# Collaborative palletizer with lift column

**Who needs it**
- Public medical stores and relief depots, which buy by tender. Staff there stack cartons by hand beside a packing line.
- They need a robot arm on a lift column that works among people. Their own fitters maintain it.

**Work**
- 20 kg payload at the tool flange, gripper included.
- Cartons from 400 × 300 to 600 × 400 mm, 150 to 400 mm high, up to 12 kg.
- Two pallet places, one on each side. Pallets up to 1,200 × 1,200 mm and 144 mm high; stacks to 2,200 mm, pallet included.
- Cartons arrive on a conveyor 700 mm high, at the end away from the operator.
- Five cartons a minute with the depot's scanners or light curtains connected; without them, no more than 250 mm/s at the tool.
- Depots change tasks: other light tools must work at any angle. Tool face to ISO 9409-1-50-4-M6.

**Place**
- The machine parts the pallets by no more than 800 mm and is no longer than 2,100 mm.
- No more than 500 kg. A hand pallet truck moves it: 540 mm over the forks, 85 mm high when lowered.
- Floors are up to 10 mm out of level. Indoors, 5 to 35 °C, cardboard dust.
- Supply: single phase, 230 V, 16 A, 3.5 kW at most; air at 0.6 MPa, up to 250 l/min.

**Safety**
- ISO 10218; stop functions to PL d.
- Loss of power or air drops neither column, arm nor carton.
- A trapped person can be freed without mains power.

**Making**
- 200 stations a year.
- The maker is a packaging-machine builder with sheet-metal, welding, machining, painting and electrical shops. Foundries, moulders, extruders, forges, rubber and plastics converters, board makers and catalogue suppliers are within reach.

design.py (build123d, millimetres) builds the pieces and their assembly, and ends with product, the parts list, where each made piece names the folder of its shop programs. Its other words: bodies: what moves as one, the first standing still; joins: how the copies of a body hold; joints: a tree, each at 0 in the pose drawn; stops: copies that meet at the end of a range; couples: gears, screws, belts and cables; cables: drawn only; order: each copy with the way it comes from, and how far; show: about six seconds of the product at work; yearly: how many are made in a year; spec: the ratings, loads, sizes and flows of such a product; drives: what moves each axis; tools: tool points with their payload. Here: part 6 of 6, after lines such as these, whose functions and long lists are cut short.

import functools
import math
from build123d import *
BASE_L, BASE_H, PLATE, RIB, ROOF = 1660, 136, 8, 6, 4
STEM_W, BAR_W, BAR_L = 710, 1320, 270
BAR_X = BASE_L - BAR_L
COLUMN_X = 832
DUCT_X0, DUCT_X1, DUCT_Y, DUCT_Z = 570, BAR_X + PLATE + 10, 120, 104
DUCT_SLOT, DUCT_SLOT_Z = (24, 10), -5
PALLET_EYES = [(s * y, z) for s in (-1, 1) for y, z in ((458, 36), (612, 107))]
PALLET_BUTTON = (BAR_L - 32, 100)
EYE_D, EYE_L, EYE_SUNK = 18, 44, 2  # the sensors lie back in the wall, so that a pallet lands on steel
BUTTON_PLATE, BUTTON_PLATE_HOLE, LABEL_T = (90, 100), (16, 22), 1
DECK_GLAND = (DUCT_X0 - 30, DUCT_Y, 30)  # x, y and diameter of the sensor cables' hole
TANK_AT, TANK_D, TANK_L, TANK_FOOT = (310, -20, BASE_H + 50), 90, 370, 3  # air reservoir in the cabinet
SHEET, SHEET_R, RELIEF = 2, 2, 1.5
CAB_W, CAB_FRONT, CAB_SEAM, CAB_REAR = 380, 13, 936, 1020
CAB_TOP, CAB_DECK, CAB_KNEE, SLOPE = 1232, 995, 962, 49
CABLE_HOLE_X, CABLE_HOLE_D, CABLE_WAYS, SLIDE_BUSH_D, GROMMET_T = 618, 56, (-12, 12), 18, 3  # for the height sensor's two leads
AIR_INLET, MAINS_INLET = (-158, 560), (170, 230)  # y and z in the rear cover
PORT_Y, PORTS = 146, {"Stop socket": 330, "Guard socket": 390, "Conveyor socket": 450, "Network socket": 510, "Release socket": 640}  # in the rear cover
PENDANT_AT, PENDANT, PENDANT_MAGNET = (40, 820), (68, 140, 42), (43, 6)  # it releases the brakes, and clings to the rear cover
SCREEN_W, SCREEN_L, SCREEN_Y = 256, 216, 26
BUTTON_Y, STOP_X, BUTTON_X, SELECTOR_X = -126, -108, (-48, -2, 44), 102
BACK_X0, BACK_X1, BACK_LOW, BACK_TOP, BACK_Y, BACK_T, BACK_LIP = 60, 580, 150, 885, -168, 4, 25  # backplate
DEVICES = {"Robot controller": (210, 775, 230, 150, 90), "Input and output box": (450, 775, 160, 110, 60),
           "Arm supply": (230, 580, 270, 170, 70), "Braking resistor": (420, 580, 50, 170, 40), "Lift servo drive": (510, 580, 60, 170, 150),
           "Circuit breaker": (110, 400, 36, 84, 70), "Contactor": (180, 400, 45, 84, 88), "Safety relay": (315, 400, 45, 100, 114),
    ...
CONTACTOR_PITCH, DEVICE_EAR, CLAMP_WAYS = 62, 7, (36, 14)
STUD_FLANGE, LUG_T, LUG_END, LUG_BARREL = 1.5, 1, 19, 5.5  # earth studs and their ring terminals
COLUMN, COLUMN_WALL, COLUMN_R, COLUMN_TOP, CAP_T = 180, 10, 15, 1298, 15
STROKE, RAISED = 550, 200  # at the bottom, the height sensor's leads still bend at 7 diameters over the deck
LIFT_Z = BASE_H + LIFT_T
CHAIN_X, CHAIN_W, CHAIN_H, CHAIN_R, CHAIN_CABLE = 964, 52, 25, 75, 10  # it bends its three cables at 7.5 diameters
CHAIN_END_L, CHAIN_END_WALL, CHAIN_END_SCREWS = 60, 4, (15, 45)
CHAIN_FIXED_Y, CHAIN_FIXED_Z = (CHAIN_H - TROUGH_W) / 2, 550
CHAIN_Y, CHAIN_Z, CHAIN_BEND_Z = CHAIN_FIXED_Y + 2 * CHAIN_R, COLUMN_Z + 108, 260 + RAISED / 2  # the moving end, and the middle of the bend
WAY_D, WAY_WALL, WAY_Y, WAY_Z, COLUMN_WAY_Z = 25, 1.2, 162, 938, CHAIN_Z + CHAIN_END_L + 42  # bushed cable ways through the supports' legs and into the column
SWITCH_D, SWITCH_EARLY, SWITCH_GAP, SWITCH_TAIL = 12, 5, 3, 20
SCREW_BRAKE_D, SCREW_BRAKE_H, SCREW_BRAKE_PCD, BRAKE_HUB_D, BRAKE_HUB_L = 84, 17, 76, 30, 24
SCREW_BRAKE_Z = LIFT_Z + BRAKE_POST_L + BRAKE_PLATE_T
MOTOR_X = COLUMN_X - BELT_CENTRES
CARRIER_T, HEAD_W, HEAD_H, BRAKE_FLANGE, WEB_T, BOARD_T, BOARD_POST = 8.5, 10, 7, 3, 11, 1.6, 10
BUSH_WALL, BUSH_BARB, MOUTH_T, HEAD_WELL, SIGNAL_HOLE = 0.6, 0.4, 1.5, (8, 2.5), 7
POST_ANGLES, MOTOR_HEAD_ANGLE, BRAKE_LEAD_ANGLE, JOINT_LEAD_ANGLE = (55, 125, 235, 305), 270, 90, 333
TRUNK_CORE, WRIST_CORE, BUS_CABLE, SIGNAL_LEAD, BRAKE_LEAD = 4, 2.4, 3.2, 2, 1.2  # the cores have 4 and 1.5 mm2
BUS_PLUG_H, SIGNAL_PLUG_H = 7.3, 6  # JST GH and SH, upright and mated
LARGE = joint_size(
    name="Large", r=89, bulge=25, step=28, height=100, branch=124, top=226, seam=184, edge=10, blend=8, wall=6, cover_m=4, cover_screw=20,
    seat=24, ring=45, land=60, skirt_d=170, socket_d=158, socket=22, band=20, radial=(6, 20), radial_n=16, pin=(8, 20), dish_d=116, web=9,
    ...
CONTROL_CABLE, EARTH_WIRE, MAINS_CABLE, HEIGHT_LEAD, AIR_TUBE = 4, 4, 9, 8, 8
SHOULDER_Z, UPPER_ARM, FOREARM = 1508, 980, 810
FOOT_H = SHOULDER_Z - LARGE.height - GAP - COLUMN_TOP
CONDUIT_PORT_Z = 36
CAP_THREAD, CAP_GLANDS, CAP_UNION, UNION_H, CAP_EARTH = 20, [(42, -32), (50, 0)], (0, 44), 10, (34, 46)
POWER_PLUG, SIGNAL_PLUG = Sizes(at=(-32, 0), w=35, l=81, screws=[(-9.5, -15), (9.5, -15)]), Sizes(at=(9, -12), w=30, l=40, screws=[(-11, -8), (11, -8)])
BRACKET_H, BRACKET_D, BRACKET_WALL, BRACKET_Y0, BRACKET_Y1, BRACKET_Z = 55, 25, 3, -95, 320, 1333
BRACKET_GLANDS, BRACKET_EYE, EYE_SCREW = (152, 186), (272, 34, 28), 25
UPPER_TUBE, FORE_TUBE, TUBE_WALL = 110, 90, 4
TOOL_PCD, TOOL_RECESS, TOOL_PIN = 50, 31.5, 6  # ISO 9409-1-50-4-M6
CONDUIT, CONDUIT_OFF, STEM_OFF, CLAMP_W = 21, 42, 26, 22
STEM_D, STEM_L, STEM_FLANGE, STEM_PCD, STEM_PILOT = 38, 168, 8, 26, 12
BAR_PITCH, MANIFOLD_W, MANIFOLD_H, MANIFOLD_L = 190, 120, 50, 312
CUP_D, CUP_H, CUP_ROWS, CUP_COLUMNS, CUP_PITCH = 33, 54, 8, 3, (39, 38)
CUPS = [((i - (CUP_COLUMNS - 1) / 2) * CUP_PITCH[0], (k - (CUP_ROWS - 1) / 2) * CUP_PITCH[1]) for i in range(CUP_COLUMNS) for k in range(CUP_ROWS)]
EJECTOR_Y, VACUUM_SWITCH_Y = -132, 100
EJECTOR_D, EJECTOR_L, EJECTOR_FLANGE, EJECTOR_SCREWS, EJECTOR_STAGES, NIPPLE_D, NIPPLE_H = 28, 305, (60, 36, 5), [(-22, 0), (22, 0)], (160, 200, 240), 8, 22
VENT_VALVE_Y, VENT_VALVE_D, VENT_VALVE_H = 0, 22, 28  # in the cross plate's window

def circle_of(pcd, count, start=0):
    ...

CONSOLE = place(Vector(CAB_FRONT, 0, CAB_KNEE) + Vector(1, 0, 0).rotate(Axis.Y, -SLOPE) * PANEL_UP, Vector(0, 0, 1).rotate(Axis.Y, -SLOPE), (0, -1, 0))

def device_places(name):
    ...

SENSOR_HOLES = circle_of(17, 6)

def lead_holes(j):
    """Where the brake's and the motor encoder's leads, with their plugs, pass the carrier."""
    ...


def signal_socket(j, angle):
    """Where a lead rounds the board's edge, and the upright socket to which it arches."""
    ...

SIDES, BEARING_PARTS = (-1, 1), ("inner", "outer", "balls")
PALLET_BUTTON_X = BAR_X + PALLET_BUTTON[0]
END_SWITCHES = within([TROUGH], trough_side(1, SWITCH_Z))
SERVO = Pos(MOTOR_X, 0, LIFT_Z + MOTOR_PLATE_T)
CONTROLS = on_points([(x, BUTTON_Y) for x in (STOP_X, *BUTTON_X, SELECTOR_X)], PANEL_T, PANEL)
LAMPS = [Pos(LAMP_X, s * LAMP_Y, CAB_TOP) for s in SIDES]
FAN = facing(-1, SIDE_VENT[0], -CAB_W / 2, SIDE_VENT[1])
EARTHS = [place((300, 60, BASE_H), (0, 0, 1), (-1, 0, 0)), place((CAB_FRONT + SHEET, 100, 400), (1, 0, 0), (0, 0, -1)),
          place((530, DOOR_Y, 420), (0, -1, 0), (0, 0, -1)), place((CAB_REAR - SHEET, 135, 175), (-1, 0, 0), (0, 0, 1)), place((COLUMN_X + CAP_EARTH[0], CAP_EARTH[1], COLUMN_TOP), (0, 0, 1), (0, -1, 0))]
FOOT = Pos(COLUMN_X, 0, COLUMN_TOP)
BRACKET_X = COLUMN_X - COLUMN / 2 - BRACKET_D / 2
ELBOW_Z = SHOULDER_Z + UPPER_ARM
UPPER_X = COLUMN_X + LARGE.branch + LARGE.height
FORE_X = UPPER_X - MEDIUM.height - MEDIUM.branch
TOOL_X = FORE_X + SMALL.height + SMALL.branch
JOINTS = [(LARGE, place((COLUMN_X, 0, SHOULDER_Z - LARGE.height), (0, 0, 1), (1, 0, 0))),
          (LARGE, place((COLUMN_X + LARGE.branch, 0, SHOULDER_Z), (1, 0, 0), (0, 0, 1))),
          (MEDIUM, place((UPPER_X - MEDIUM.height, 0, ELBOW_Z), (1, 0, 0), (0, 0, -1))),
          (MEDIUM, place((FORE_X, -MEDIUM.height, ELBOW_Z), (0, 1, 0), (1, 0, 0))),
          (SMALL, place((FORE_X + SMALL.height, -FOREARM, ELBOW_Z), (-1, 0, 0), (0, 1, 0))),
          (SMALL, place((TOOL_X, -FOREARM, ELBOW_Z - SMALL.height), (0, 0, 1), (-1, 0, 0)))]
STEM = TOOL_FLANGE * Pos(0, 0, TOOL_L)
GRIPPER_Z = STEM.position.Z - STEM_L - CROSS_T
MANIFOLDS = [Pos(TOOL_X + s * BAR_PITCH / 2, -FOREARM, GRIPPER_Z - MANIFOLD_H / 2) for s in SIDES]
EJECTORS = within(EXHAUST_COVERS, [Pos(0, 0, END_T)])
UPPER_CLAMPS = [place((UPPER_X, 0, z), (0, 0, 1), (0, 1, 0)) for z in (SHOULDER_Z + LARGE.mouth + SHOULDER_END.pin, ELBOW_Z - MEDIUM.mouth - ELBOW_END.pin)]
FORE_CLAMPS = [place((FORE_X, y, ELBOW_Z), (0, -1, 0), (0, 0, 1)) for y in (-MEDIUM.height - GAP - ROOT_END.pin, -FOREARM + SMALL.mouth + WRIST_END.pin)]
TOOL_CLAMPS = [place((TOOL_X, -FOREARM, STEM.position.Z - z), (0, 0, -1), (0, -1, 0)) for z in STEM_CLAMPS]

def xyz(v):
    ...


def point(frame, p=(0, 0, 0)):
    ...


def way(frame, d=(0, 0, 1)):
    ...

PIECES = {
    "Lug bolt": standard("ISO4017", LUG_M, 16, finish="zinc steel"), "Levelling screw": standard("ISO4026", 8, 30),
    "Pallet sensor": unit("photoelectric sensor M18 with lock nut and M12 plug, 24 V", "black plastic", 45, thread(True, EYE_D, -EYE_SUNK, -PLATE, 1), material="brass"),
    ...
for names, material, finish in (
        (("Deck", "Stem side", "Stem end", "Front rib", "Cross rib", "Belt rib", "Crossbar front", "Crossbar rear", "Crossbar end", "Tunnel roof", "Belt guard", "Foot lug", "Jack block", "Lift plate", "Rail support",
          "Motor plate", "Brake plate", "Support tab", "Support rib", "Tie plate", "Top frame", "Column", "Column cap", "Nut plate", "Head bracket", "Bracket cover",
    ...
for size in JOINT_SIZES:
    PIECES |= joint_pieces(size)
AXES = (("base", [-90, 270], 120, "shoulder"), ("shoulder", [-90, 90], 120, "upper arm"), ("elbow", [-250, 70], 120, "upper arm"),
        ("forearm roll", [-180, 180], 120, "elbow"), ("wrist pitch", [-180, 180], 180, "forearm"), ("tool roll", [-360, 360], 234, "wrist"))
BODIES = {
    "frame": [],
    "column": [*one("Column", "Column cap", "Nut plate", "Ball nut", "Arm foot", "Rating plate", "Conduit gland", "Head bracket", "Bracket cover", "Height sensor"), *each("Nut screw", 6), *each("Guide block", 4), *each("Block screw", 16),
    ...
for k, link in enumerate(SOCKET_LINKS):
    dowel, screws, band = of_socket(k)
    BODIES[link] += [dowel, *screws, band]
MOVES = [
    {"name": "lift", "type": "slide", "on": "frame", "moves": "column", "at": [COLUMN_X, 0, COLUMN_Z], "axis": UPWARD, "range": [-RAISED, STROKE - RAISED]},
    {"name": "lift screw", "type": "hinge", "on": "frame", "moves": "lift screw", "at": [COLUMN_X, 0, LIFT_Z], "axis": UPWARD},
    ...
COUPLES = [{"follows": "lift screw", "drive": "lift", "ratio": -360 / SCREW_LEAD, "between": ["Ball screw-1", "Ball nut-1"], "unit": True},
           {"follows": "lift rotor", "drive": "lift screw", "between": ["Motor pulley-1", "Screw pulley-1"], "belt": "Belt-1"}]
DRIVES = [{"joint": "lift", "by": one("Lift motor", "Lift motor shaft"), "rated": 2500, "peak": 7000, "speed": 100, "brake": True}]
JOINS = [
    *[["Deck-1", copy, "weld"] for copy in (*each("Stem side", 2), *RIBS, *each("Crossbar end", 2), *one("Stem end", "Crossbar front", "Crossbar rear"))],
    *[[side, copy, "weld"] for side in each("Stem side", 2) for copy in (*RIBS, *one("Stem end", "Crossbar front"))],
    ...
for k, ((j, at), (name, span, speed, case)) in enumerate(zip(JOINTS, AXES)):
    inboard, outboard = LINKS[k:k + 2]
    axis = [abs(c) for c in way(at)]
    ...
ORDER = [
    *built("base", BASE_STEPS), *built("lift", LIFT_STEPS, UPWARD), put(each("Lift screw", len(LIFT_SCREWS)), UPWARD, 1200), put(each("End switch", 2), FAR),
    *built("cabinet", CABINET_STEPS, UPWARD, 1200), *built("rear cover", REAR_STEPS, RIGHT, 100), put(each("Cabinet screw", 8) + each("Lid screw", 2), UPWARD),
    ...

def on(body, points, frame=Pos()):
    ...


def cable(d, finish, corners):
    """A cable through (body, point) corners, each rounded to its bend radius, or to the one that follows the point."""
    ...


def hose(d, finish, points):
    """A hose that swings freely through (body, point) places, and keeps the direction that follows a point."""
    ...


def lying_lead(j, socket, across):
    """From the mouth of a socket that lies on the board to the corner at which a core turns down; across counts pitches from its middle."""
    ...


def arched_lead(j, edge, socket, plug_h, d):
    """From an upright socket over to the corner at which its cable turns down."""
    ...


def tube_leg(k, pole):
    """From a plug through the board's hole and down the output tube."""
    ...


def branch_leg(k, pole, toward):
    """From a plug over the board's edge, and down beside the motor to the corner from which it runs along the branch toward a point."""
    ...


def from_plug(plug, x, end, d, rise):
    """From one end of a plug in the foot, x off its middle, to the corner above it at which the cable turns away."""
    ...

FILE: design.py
def trunk_cables():
    """The two 48 V cores and the bus cable, from the plugs in the foot to the first board and from board to board."""
    cables = []
    for name, pole, finish in (("plus", 1, "red rubber"), ("minus", -1, "black rubber"), ("bus", 0, "#6d4ea0 rubber")):
        tubes = [tube_leg(k, pole) for k in range(len(JOINTS))]
        lane, middle = tubes[0][-1][1], Vector(UPPER_X + 6 * (not pole), 4 * pole, SHOULDER_Z + UPPER_ARM / 2)
        start = from_plug(POWER_PLUG, 8 * pole, 1, TRUNK_CORE, 55 + 3 * pole) if pole else from_plug(SIGNAL_PLUG, -5, 1, BUS_CABLE, 45)
        head = start + on("column", [(lane.X, lane.Y, z) for z in (start[-1][1].Z, COLUMN_TOP + FOOT_H - LARGE.socket)])
        legs = [head + tubes[0][::-1], branch_leg(0, pole, tubes[1][-1][1]) + tubes[1][::-1], branch_leg(1, pole, middle) + on("upper arm", [middle + Vector(15, 0)]) + branch_leg(2, pole, middle)[::-1],
                *[tubes[k] + branch_leg(k + 1, pole, tubes[k][-1][1])[::-1] for k in (2, 3, 4)]]
        cables += [cable((TRUNK_CORE if k < 3 else WRIST_CORE) if pole else BUS_CABLE, finish, leg) for k, leg in enumerate(legs)]
    return cables


def joint_leads(j):
    """Diameter, finish and corners of the leads of motor, brake and encoders; all are plugged on top of the board."""
    def round_edge(angle, d, z):
        arch = arched_lead(j, *signal_socket(j, angle), SIGNAL_PLUG_H, d)
        return [*arch, (*arch[-1][:2], z)]
    leads, under, (brake_hole, head_hole) = [], j.carrier_top + 6, lead_holes(j)
    for across in (-1, 0, 1):
        mouth, (x, y, top) = lying_lead(j, "motor", across)
        z, winding = j.stack_z + j.stack + j.winding / 2, -math.sqrt((j.stator_d / 2 - 2.6) ** 2 - y * y)
        leads.append((j.motor_plug[1], "#d9631e rubber", [mouth, (x, y, top), (x, y, z), (winding, y, z)]))
    brake = [*round_edge(BRAKE_LEAD_ANGLE, BRAKE_LEAD, under), (*brake_hole, under), (*brake_hole, j.brake_z + BRAKE_FLANGE + j.brake_h)]
    leads += [(BRAKE_LEAD, finish, [(x + s * BRAKE_LEAD / 2, y, z) for x, y, z in brake]) for s, finish in zip(SIDES, ("red rubber", "black rubber"))]
    side = j.carrier_top + HEAD_H / 2
    return [*leads, (SIGNAL_LEAD, "grey rubber", [*round_edge(MOTOR_HEAD_ANGLE, SIGNAL_LEAD, under), (*head_hole, under), (*head_hole, j.carrier_z - HEAD_WELL[1])]),
            (SIGNAL_LEAD, "grey rubber", [*round_edge(JOINT_LEAD_ANGLE, SIGNAL_LEAD, side), (j.head_r + HEAD_W / 2, -6, side)])]


def arm_cables():
    return trunk_cables() + [cable(d, finish, on(body, corners, at)) for (j, at), (*_, body) in zip(JOINTS, AXES) for d, finish, corners in joint_leads(j)]


def terminal(name, u, v, y, copy=0):
    """From a terminal on a device's face out to the wiring plane at y; u and v are shares of its width and height."""
    (x, z), (w, h, d) = device_places(name)[copy], DEVICES[name][2:]
    return [(x + u * w, BACK_Y + d, z + v * h), (x + u * w, y, z + v * h)]


def behind(frame, depth, out, spot=(0, 0)):
    """From the back of a panel device into the cabinet."""
    return [tuple(point(frame, (*spot, -z))) for z in (depth, depth + out)]


def from_lug(k):
    return [tuple(point(EARTHS[k], (LUG_END + out, 0, STUD_FLANGE + LUG_BARREL / 2))) for out in (0, 30)]


def cabinet_cables():
    def wire(d, finish, *points):
        return cable(d, finish, on("frame", points))

    def patch(d, finish, y, first, last):
        return wire(d, finish, *terminal(*first[:3], y, *first[3:]), *terminal(*last[:3], y, *last[3:])[::-1])
    mains, low, signal, over = "grey rubber", "#2a56b8 rubber", "#6d4ea0 rubber", CAB_DECK - SHEET - 5.5
    io, controller, strip, servo = "Input and output box", "Robot controller", "Terminal block", "Lift servo drive"
    green, power, stop, air = "#b9c42c rubber", "#d9631e rubber", "#e8b80e rubber", "#3d86d6 plastic"
    bar, arm, relay, cut = "Earth bar", "Arm terminals", "Safety relay", "Arm contactor"
    (tank_x, tank_y, tank_z), brake_z, low_z = TANK_AT, SCREW_BRAKE_Z + SCREW_BRAKE_H / 2, LIFT_Z + CONTROL_CABLE
    gland, earth, lane, battery, converter = DECK_GLAND[:2], 138, 130, "Release battery", "Release converter"
    cables = [
        wire(MAINS_CABLE, "black rubber", (CAB_REAR - 10, *MAINS_INLET), (978, *MAINS_INLET), (1005, MAINS_INLET[0], 720), (1005, lane, over), (680, lane, over), (680, lane, 700),
             (160, lane, 700), (160, 12, 695), (CAB_FRONT + SHEET + 60, 12, 695)),
        wire(7, mains, (CAB_FRONT + SHEET + 60, -12, 665), (110, -12, 665), *terminal("Circuit breaker", 0, 0.38, -12)[::-1]),
        wire(EARTH_WIRE, green, *[(x, MAINS_INLET[0] + 8, MAINS_INLET[1]) for x in (CAB_REAR - 10, 978)], (1005, MAINS_INLET[0] + 8, 720), (1005, earth, over), (690, earth, over), (690, earth, 290),
             (250, earth, 290), *terminal(bar, 0.42, 0, earth)[::-1]),
        wire(EARTH_WIRE, green, *from_lug(0), (193, 60, BASE_H + 4), *terminal(bar, 0.3, 0, 60)[::-1]), wire(EARTH_WIRE, green, *from_lug(1), *terminal(bar, -0.42, 0, 100)[::-1]),
        cable(EARTH_WIRE, green, on("door", from_lug(2)) + on("frame", [(540, 150, 300), (480, 150, 270), *terminal(bar, 0.18, 0, 150)[::-1]])),
        wire(EARTH_WIRE, green, *from_lug(3), (980, 135, 225), (980, MAINS_INLET[0] - 7, 225), (CAB_REAR - 10, MAINS_INLET[0] - 7, 225)), patch(EARTH_WIRE, green, 118, (bar, 0, 0), (arm, -0.3, -0.4)),
        patch(8, power, -30, ("Arm supply", 0.42, 0.4), (cut, 0, 0.38)), patch(8, power, -48, (cut, 0, 0.1), (cut, 0, 0.1, 1)), patch(8, power, -20, (cut, 0, 0.38, 1), (arm, 0, -0.28)),
        *[patch(CONTROL_CABLE, low, -38, (relay, 0.25 * k - 0.25, -0.25), (cut, 0.3, 0.25, k)) for k in (0, 1)],
        patch(CONTROL_CABLE, stop, -38, ("Arm supply", 0.3, -0.4), (relay, -0.25, 0.25)), patch(CONTROL_CABLE, stop, -8, (relay, 0.25, 0.25), (arm, 0.25, 0.12)),
        patch(CONTROL_CABLE, stop, 22, (relay, 0.25, 0.1), (servo, -0.3, 0.1)), patch(CONTROL_CABLE, low, 0, (strip, 0.2, 0.3), (servo, 0.3, -0.1)),
        wire(CONTROL_CABLE, low, *terminal(servo, 0.35, -0.2, 0), (570, -40, 300), (660, -115, low_z), (COLUMN_X - 103, -115, low_z), (COLUMN_X - 103, -68, low_z), (COLUMN_X, -68, low_z),
             (COLUMN_X, -68, brake_z), (COLUMN_X, -SCREW_BRAKE_D / 2, brake_z)),
        patch(CONTROL_CABLE, low, -55, (strip, 0.3, -0.3), (battery, 0.3, 0.38)), patch(CONTROL_CABLE, low, -48, (battery, 0, 0.38), (converter, 0, 0.1)),
        patch(CONTROL_CABLE, stop, -55, (converter, 0, 0.38), (cut, -0.3, -0.05)), patch(CONTROL_CABLE, stop, -62, (cut, -0.3, 0.25), (cut, -0.3, 0.25, 1)),
        patch(CONTROL_CABLE, stop, -14, (cut, 0.3, -0.05, 1), (arm, -0.25, 0.12)), patch(CONTROL_CABLE, stop, 8, (arm, 0, 0.42), (strip, 0.4, 0.3)),
        patch(CONTROL_CABLE, signal, -45, (io, -0.2, -0.4), ("Filter regulator", 0, 0.42)), patch(CONTROL_CABLE, signal, -62, (controller, 0.45, 0.1), (arm, -0.25, 0.3)),
        patch(CONTROL_CABLE, low, -68, (io, -0.42, 0.15), (arm, 0.25, 0.3)),
        patch(7, mains, -50, ("Circuit breaker", 0.2, -0.38), ("Contactor", 0, 0.38)), patch(7, mains, -50, ("Contactor", 0, -0.38), ("Contactor", 0, -0.38, 1)),
        patch(7, mains, -40, ("Contactor", -0.2, 0.38, 1), ("Arm supply", -0.1, -0.4)), patch(7, mains, 15, ("Contactor", 0.2, 0.38, 1), (servo, 0, -0.4)),
        patch(5, mains, -25, ("Circuit breaker", -0.2, -0.38), ("Control supply", 0, -0.4)), patch(5, low, -35, ("Control supply", 0, 0.4), (strip, -0.4, 0.3)),
        patch(CONTROL_CABLE, low, 30, (strip, -0.3, 0.3), (controller, 0.4, -0.4)), patch(CONTROL_CABLE, low, 38, (strip, -0.2, 0.3), (io, -0.4, -0.4)), patch(CONTROL_CABLE, low, -10, (strip, -0.4, -0.3), (relay, 0.2, -0.4)),
        patch(CONTROL_CABLE, low, -38, (relay, -0.25, 0.4), ("Contactor", 0.25, 0.22, 1)), patch(CONTROL_CABLE, low, -30, (relay, 0, 0.4), ("Contactor", 0.25, 0.22)),
        patch(CONTROL_CABLE, signal, 46, (relay, 0.25, 0.4), (controller, 0.3, -0.4)), patch(6, power, -70, (arm, 0.3, -0.4), ("Braking resistor", 0, 0.4)),
        patch(5, signal, -55, (controller, 0.4, 0.4), (io, -0.4, 0.4)), patch(5, signal, 5, (controller, 0.4, 0.25), (servo, 0, 0.4)), patch(CONTROL_CABLE, low, 54, (io, -0.3, -0.4), ("Solenoid valve", -0.35, 0.3)),
        wire(5, signal, *behind(CONSOLE, 36, 40, (40, SCREEN_Y)), *terminal(controller, 0, 0.4, -40)[::-1]),
        wire(CONTROL_CABLE, low, *behind(CONSOLE, 36, 40, (-62, SCREEN_Y)), *terminal(strip, -0.1, 0.3, 62)[::-1]),
        wire(CONTROL_CABLE, low, *behind(FAN, 58, 40), (340, -92, 900), (340, 70, 900), *terminal(strip, 0, 0.3, 70)[::-1]),
        wire(CONTROL_CABLE, "red rubber", *behind(CONTROLS[0], 42, 40), *terminal(relay, -0.25, -0.4, -STOP_X)[::-1]),
        *[wire(CONTROL_CABLE, signal, *behind(at, 42, 30), (260, 78 + 5 * k, 880), *terminal(io, -0.25 + 0.06 * k, 0.4, 78 + 5 * k)[::-1]) for k, at in enumerate(CONTROLS[1:])],
        *[wire(CONTROL_CABLE, low, *behind(at, 42, 200), (440, 20 + 5 * k, 900), *terminal(io, 0.1 + 0.06 * k, 0.4, 20 + 5 * k)[::-1]) for k, at in enumerate(LAMPS)],
        *[wire(d, finish, *terminal(servo, u, -0.28, y), (575, y, SERVO.position.Z + 110), (MOTOR_X - 53, s * 12, SERVO.position.Z + 110)) for d, finish, u, y, s in ((8, power, -0.2, 12, 1), (6, signal, 0.2, 30, 0))],
        wire(AIR_TUBE, air, (CAB_REAR - 16, *AIR_INLET), (975, *AIR_INLET), (975, -135, over), (680, -135, over), (680, -130, 280), (535, -130, 280)),
        wire(AIR_TUBE, air, *terminal("Filter regulator", 0, 0.3, -60), *[(tank_x + TANK_L / 2 + out, tank_y, tank_z) for out in (65, 0)]),
        wire(AIR_TUBE, air, *[(tank_x - TANK_L / 2 - out, tank_y, tank_z) for out in (0, 40)], (85, 5, 258), *terminal("Solenoid valve", 0.35, 0.3, 5)[::-1])]
    sensors = ([((BAR_X + EYE_SUNK + EYE_L, y, z), (BAR_X + 80, y, z)) for y, z in PALLET_EYES]
               + [[(PALLET_BUTTON_X, s * (BAR_W / 2 + LABEL_T - deep), PALLET_BUTTON[1]) for deep in (30, 70)] for s in SIDES])
    for k, ends in enumerate(sensors):
        y, z, spot = DUCT_Y + 8 * (k % 3 - 1), DUCT_Z + DUCT_SLOT_Z + 5 * (k // 3 - 0.5), Vector(gland) + Vector(SENSOR_HOLES[k])
        cables.append(wire(CONTROL_CABLE, "black rubber", *ends, (ends[1][0], y, z), (DUCT_X0, y, z), (spot.X, spot.Y, z), (spot.X, spot.Y, 600), *terminal(io, 0.06 * k, -0.4, spot.Y)[::-1]))
    # From the rear cover's sockets and the end switches through the far support to the backplate
    rears = [[(CAB_REAR - 10, PORT_Y, z), (992, PORT_Y - 12 + 5 * k, z), (992, PORT_Y - 12 + 5 * k, WAY_Z - 40)] for k, z in enumerate(PORTS.values())]
    rears += [[tuple(point(at, (0, 0, SWITCH_TAIL + out))) for out in (0, 19 - 5 * k)] for k, at in enumerate(END_SWITCHES)]
    targets = ((relay, -0.1, -0.1), (relay, 0.2, -0.1), (io, 0.42, -0.15), (controller, 0.2, 0.4), (arm, 0.25, 0.42), (io, 0.3, 0.4), (io, 0.36, 0.4))
    for k, (rear, target, (a, b)) in enumerate(zip(rears, targets, [(0, 0), *circle_of(13, 6)])):
        through = [(x, WAY_Y + a, WAY_Z + b) for x in (rear[-1][0], 660)]
        cables.append(wire(5 if k < len(PORTS) else CONTROL_CABLE, stop if target[0] in (relay, arm) else signal, *rear, *through, (600, 70 + 6 * k, 860), *terminal(*target, 70 + 6 * k)[::-1]))
    (y, z), x = PENDANT_AT, CAB_REAR + PENDANT_MAGNET[1] + PENDANT[2] / 2
    socket = PORTS["Release socket"]
    cables.append(wire(6, "black rubber", (x, y, z - PENDANT[1] / 2), (x, y, socket - 100), (x + 25, PORT_Y, socket - 100), (x + 25, PORT_Y, socket), (CAB_REAR + 18, PORT_Y, socket)))
    # The height sensor's two leads slide through the deck's bushes as the lift moves; a hanging loop under their clamp takes up the stroke
    clamp = DEVICES["Cable clamp"][0]
    tails = ([(clamp, BACK_Y + CLAMP_WAYS[0], 840), (clamp - 25, -60, 840), *terminal(io, 0.2, 0.15, -60)[::-1]], [(clamp, BACK_Y + CLAMP_WAYS[1], 880), (440, -40, 880), *terminal(controller, 0.3, 0.25, -40)[::-1]])
    for y, side, seat, tail, level in zip(BRACKET_GLANDS, CABLE_WAYS, CLAMP_WAYS, tails, (12, 3)):
        z, legs = BRACKET_Z - BRACKET_H / 2 - 18, (Vector(CABLE_HOLE_X, side, 480), Vector(clamp, BACK_Y + seat, 480))
        start = on("column", [(BRACKET_X, BRACKET_EYE[0] - EYE_SCREW - 6, BRACKET_Z + level), (BRACKET_X, y, BRACKET_Z + level), (BRACKET_X, y, z), (BRACKET_X, y, z - 20)])
        bow = [("frame", Vector(655, 118 + 2 * side, 1175), 190), ("frame", Vector(CABLE_HOLE_X, side, 1050), 70)]
        loop = [("frame", leg, (legs[1] - legs[0]).length / 2) for leg in legs]
        cables.append(cable(HEIGHT_LEAD, "black rubber", start + bow + loop + on("frame", tail)))
    return cables


def chain_bend(x):
    return [("frame", Vector(x, y, CHAIN_BEND_Z - CHAIN_R), CHAIN_R) for y in (CHAIN_FIXED_Y, CHAIN_Y)]


def chain_cables():
    """The energy chain, and the power cable, the signal cable and the air hose that it carries: from the backplate through the near support, and up inside the column to its cap."""
    # The chain is drawn round, as thick as its links are high
    lines = [cable(CHAIN_H, "black plastic", on("frame", [(CHAIN_X, CHAIN_FIXED_Y, CHAIN_FIXED_Z)]) + chain_bend(CHAIN_X) + on("column", [(CHAIN_X, CHAIN_Y, CHAIN_Z)]))]
    starts = (terminal("Arm terminals", 0, -0.05, -20), terminal("Arm terminals", 0, 0.22, -32), [*terminal("Solenoid valve", 0, 0, -50), (590, -85, 300)])
    tops = [(*p, 18) for p in CAP_GLANDS] + [(*CAP_UNION, -CAP_T - 9)]
    for k, (finish, start, top, (a, b)) in enumerate(zip(("#d9631e rubber", "#6d4ea0 rubber", "#3d86d6 plastic"), starts, tops, circle_of(12, 3, 210))):
        x, y, z, inside = CHAIN_X + 11 * (k - 1), a - WAY_Y, WAY_Z + b, COLUMN_X + 46 - 11 * k
        fixed = [*start, (590 + 12 * k, -85, 850), (650, y, z), (979 - a, y, z), (979 - a, b - 90, z), (x, CHAIN_FIXED_Y, CHAIN_FIXED_Z + 150)]
        rising = [(x, CHAIN_Y, CHAIN_Z), (x, CHAIN_Y, CHAIN_Z + CHAIN_END_L), (x, CHAIN_Y + a, COLUMN_WAY_Z + b), (inside, CHAIN_Y + a, COLUMN_WAY_Z + b), (inside, CHAIN_Y + a, COLUMN_TOP - 330)]
        lines.append(cable(CHAIN_CABLE, finish, on("frame", fixed) + chain_bend(x) + on("column", rising) + on("column", [(*top[:2], -90), top], FOOT)))
    power, signal = tops[:2]
    for pole, finish in ((1, "red rubber"), (-1, "black rubber")):
        lines.append(cable(TRUNK_CORE, finish, on("column", [(power[0] - 2, power[1] - 2 * pole, z) for z in (power[2], 42 + 3 * pole)], FOOT) + from_plug(POWER_PLUG, 8 * pole, -1, TRUNK_CORE, 42 + 3 * pole)[::-1]))
    earth = from_lug(4)
    return [*lines, cable(EARTH_WIRE, "#b9c42c rubber", on("column", [earth[0], (earth[0][0], earth[0][1] - 13, earth[0][2])]) + on("column", [(CAP_EARTH[0], 14, 36), *[(power[0] + 2, power[1], z) for z in (36, power[2])]], FOOT)),
            cable(8, "#6d4ea0 rubber", on("column", [signal, (*signal[:2], 62)], FOOT) + from_plug(SIGNAL_PLUG, 0, -1, 8, 62)[::-1])]


def through_holder(body, at, d, off):
    return [(body, point(at, (d / 2 + off, 0, z)), Vector(way(at))) for z in (-CLAMP_W, CLAMP_W)]

def gripper_lines():
    """The conduit that carries air and the signals of the vacuum switches and vent valves along the arm, what enters it in the foot and what leaves it at the tool."""
    # Inside the conduit they are left off, as is the tee at its end
    # It is clamped at the foot, on the upper arm and on the stem, and slides in the forearm's two guides. Round the wrist it is 580 long, which is enough for 270 degrees of tool roll each way;
    # a full turn takes 605, or 670 with the wrist pitched 60 degrees
    port = (COLUMN_X, COLUMN / 2 + 18, COLUMN_TOP + CONDUIT_PORT_Z)
    conduit = [*on("column", [port, (COLUMN_X, 130, port[2]), (850, 215, 1280), (905, 240, 1150), (985, 240, 1035), (1090, 240, 1000), (1163, 240, 1044), (1184, 240, 1128), (1168, 240, 1220), (1120, 235, 1315)]),
               *on("upper arm", [(1056, 150, 1540)]), *[p for at in UPPER_CLAMPS for p in through_holder("upper arm", at, UPPER_TUBE, CONDUIT_OFF)],
               *on("elbow", [(975, 170, 2425), (888, 200, 2440), (811, 190, 2462), (768, 145, 2493), (768, 75, 2537), (819, 0, 2572)]),
               *through_holder("forearm", FORE_CLAMPS[0], FORE_TUBE, CONDUIT_OFF), *on("forearm", [(FORE_X, -470, ELBOW_Z + FORE_TUBE / 2 + 19)]),
               *through_holder("forearm", FORE_CLAMPS[1], FORE_TUBE, CONDUIT_OFF), *on("forearm", [(856, -809, 2583)]),
               *on("wrist", [(822, -942, 2528), (878, -965, 2468), (968, -922, 2418)]), *[p for at in TOOL_CLAMPS for p in through_holder("tool", at, STEM_D, STEM_OFF)][::3]]
    lines, end = [hose(CONDUIT, "black rubber", conduit)], conduit[-1][1]
    lines += [cable(AIR_TUBE, "#3d86d6 plastic", on("column", [(*CAP_UNION, UNION_H), (*CAP_UNION, CONDUIT_PORT_Z), (CAP_UNION[0], port[1], CONDUIT_PORT_Z)], FOOT)),
              cable(CONTROL_CABLE, "black rubber", from_plug(SIGNAL_PLUG, 6, 1, CONTROL_CABLE, CONDUIT_PORT_Z) + on("column", [(5, y, CONDUIT_PORT_Z) for y in (66, port[1])], FOOT))]
    loops = ([(-4, -45, 62), (-22, -35, 36), (-62, 10, 34), (-112, 52, 62), (-128, 48, 112), (-116, -10, 150), (-100, -88, 128), (-95, -128, 72)],
             [(4, -45, 62), (20, -55, 36), (52, -76, 42), (88, -100, 88), (104, -116, 122), (104, -150, 116), (97, -146, 72)])
    for s, at, loop in zip(SIDES, MANIFOLDS, loops):
        x, top = at.position.X, GRIPPER_Z
        ejector = [(x, -FOREARM + EJECTOR_Y, top + z) for z in (40, NIPPLE_H)]
        lines += [hose(AIR_TUBE, "clear", on("tool", [(end.X + 4 * s, end.Y, end.Z)]) + on("tool", loop, Pos(TOOL_X, -FOREARM, top)) + on("tool", ejector)),
                  cable(CONTROL_CABLE, "black rubber", on("tool", [(end.X + 3 * s, end.Y + 6, end.Z), (end.X + 3 * s, end.Y + 6, top + 50), (end.X + 40 * s, end.Y + 6, top + 50),
                                                                   (x, -FOREARM + VACUUM_SWITCH_Y, top + 45), (x, -FOREARM + VACUUM_SWITCH_Y, top + 16)])),
                  cable(3, "black rubber", on("tool", [(end.X + 6 * s, end.Y + 2, end.Z), (end.X + 6 * s, end.Y + 2, top + 44), (x, -FOREARM + VENT_VALVE_Y, top + 44), (x, -FOREARM + VENT_VALVE_Y, top + VENT_VALVE_H)]))]
    return lines


product = {
    "name": "Collaborative palletizer with lift column",
    "yearly": 200,
    "pieces": PIECES,
    "bodies": BODIES,
    "joins": JOINS,
    "joints": MOVES,
    "stops": [{"joint": "lift", "at": -RAISED, "between": ["Column-1", "Buffer-1"]}, {"joint": "lift", "at": STROKE - RAISED, "between": ["Guide block-2", "Buffer-5"]},
              {"joint": "door", "at": 0, "between": ["Door-1", "Door seal-1"]}, {"joint": "door", "at": 180, "between": ["Hinge door leaf-1", "Hinge fixed leaf-1"]},
              *[{"joint": f"{name} lock", "at": at, "between": [f"Lock barrel-{k + 1}", f"Lock housing-{k + 1}"]} for k, name in enumerate(("lower", "upper")) for at in (0, 90)]],
    "couples": COUPLES,
    "drives": DRIVES,
    "tools": [{"on": "Tool flange-1", "at": xyz(STEM.position), "payload_kg": 20}],
    # 230 V 16 A: inlet, isolator, breaker with earth leakage trip; from there to the control supply, and through two contactors in series to the arm supply and the lift's servo drive.
    # Earth: from the inlet to the rear cover's stud and to the bar on the backplate; from the bar to the studs of base, cabinet and door, and in the power cable to the column's stud.
    # 48 V 62 A from the arm supply: two arm contactors in series, the 32 A breaker in the arm terminals with the braking chopper behind it, the chain's power cable (3 x 4 mm2), the 50 A plug in the foot, and 4 mm2 from board
    #   to board as far as the elbow; behind a 12 A fuse on each medium board, 1.5 mm2. Raising the stretched arm at full speed draws 47 A for a second, which breaker and plugs bear.
    #   Each board drives its own motor (phase peaks of 78, 34 and 16 A) and 48 V brake, and reads its two encoders and its own temperature.
    # Stop: the emergency stop, the stop socket, the guard socket and the controller's safety monitor work the safety relay, each on two channels. It opens all four contactors, the servo drive's safe torque off, and two 48 V enable lines that run
    #   with the bus to every board. One feeds the board's logic and gate supply; the other enables its gate drivers and the second of two brake switches in series.
    #   So either line takes the torque off and lets the brakes fall in, whatever the processors and the 48 V rail do.
    #   The stop socket takes further stop buttons and the line's stop, and gives the line two contacts. The guard socket feeds a scanner or light curtains, and takes a stop field for each pallet side
    #   and a slow field; while a bridging plug stands in for them, the monitor holds the tool to 250 mm/s.
    # Release, to free a person without drive power: 24 V battery, 48 V converter, the mirror contacts of both arm contactors, so that it is dead while the drives are live, and the pendant.
    #   Its held button feeds one of seven lines, which otherwise lie on 0 V. Six run with the bus; each board takes the first and hands the others on. There the line opens that joint's brake
    #   through a diode and a switch of its own (0.4 A), and wakes the gate drivers, which short the motor: the link can be pushed, and sinks only slowly.
    #   The seventh works the relay that puts both brakes of the lift on the battery; the servo drive's dynamic brake slows the column.
    # CAN bus from the robot controller: arm terminals, the chain's signal cable (18 cores), the signal plug in the foot, then from board to board; the last board's jumper sets its 120 ohm terminator.
    # Lift servo drive, 230 V 750 W: motor cable with the brake's pair, and encoder cable. Its 24 V brake output opens the motor's brake and the brake on the ball screw.
    #   Both fall in on a stop, and when a broken belt lets the motor lose its load.
    # 24 V 10 A from the control supply over the fused terminal strip: controller, input and output box, safety relay, servo drive with its brakes, touchscreen, fan and the release battery's charger.
    #   The input and output box reads buttons, selector, end switches, pallet sensors, pallet buttons and the air's pressure switch, the height sensor, and through the signal cable the vacuum switches;
    #   it drives the lamps, the solenoid valve, and through the signal cable the vent valves. The conveyor socket has 24 V, four of its inputs (carton present, line ready) and four outputs (run, fault).
    #   The network socket and the height sensor's second lead go to the controller.
    # Air, 0.6 MPa, 210 Nl/min: inlet, filter regulator with non-return valve, reservoir, solenoid valve, the chain's hose, union in the column's cap, foot, conduit, two ejectors.
    #   Each draws 360 Nl/min free and 100 at 30 kPa, which is 15 and 4 a cup, and reaches 30 kPa in 0.2 s. There the 48 cups hold 700 N, 2.4 times the payload at half a g.
    #   Without current the solenoid valve is open and the vent valves are shut, so a stop doesn't drop the carton. If the air fails, the pressure switch has it set down;
    #   the reservoir feeds the ejectors for two seconds, and then their non-return flaps keep the vacuum. The vent valves let it go in 0.2 s.
    "cables": cabinet_cables() + chain_cables() + arm_cables() + gripper_lines(),
    "order": ORDER,
    "show": [{"move": {"base": 90, "shoulder": 20, "elbow": 35, "wrist pitch": -55, "lift": -180}, "seconds": 1.8},
             {"move": {"shoulder": 0, "elbow": 0, "wrist pitch": 0, "lift": 0}, "seconds": 1},
             {"move": {"base": -10, "tool roll": 90, "forearm roll": 20, "lift": 200}, "seconds": 1.4},
             {"move": {"shoulder": 25, "elbow": 15, "wrist pitch": -40, "forearm roll": 0}, "seconds": 1},
             {"move": {"base": 0, "shoulder": 0, "elbow": 0, "wrist pitch": 0, "tool roll": 0, "lift": 0}, "seconds": 1.2}],
    "spec": {"grams": 415000, "volts": 230, "watts": 3500, "mates": [["Tool flange-1", f"PCD {TOOL_PCD}"]],
             "flows": [{"of": "air", "bar": 0.7, "in": xyz(point(at, (*CUPS[-1], 3 - MANIFOLD_H / 2 - CUP_H))), "out": xyz(point(out, (0, 0, 2))), "bore": 2.5} for at, out in zip(MANIFOLDS, EJECTORS)]}}
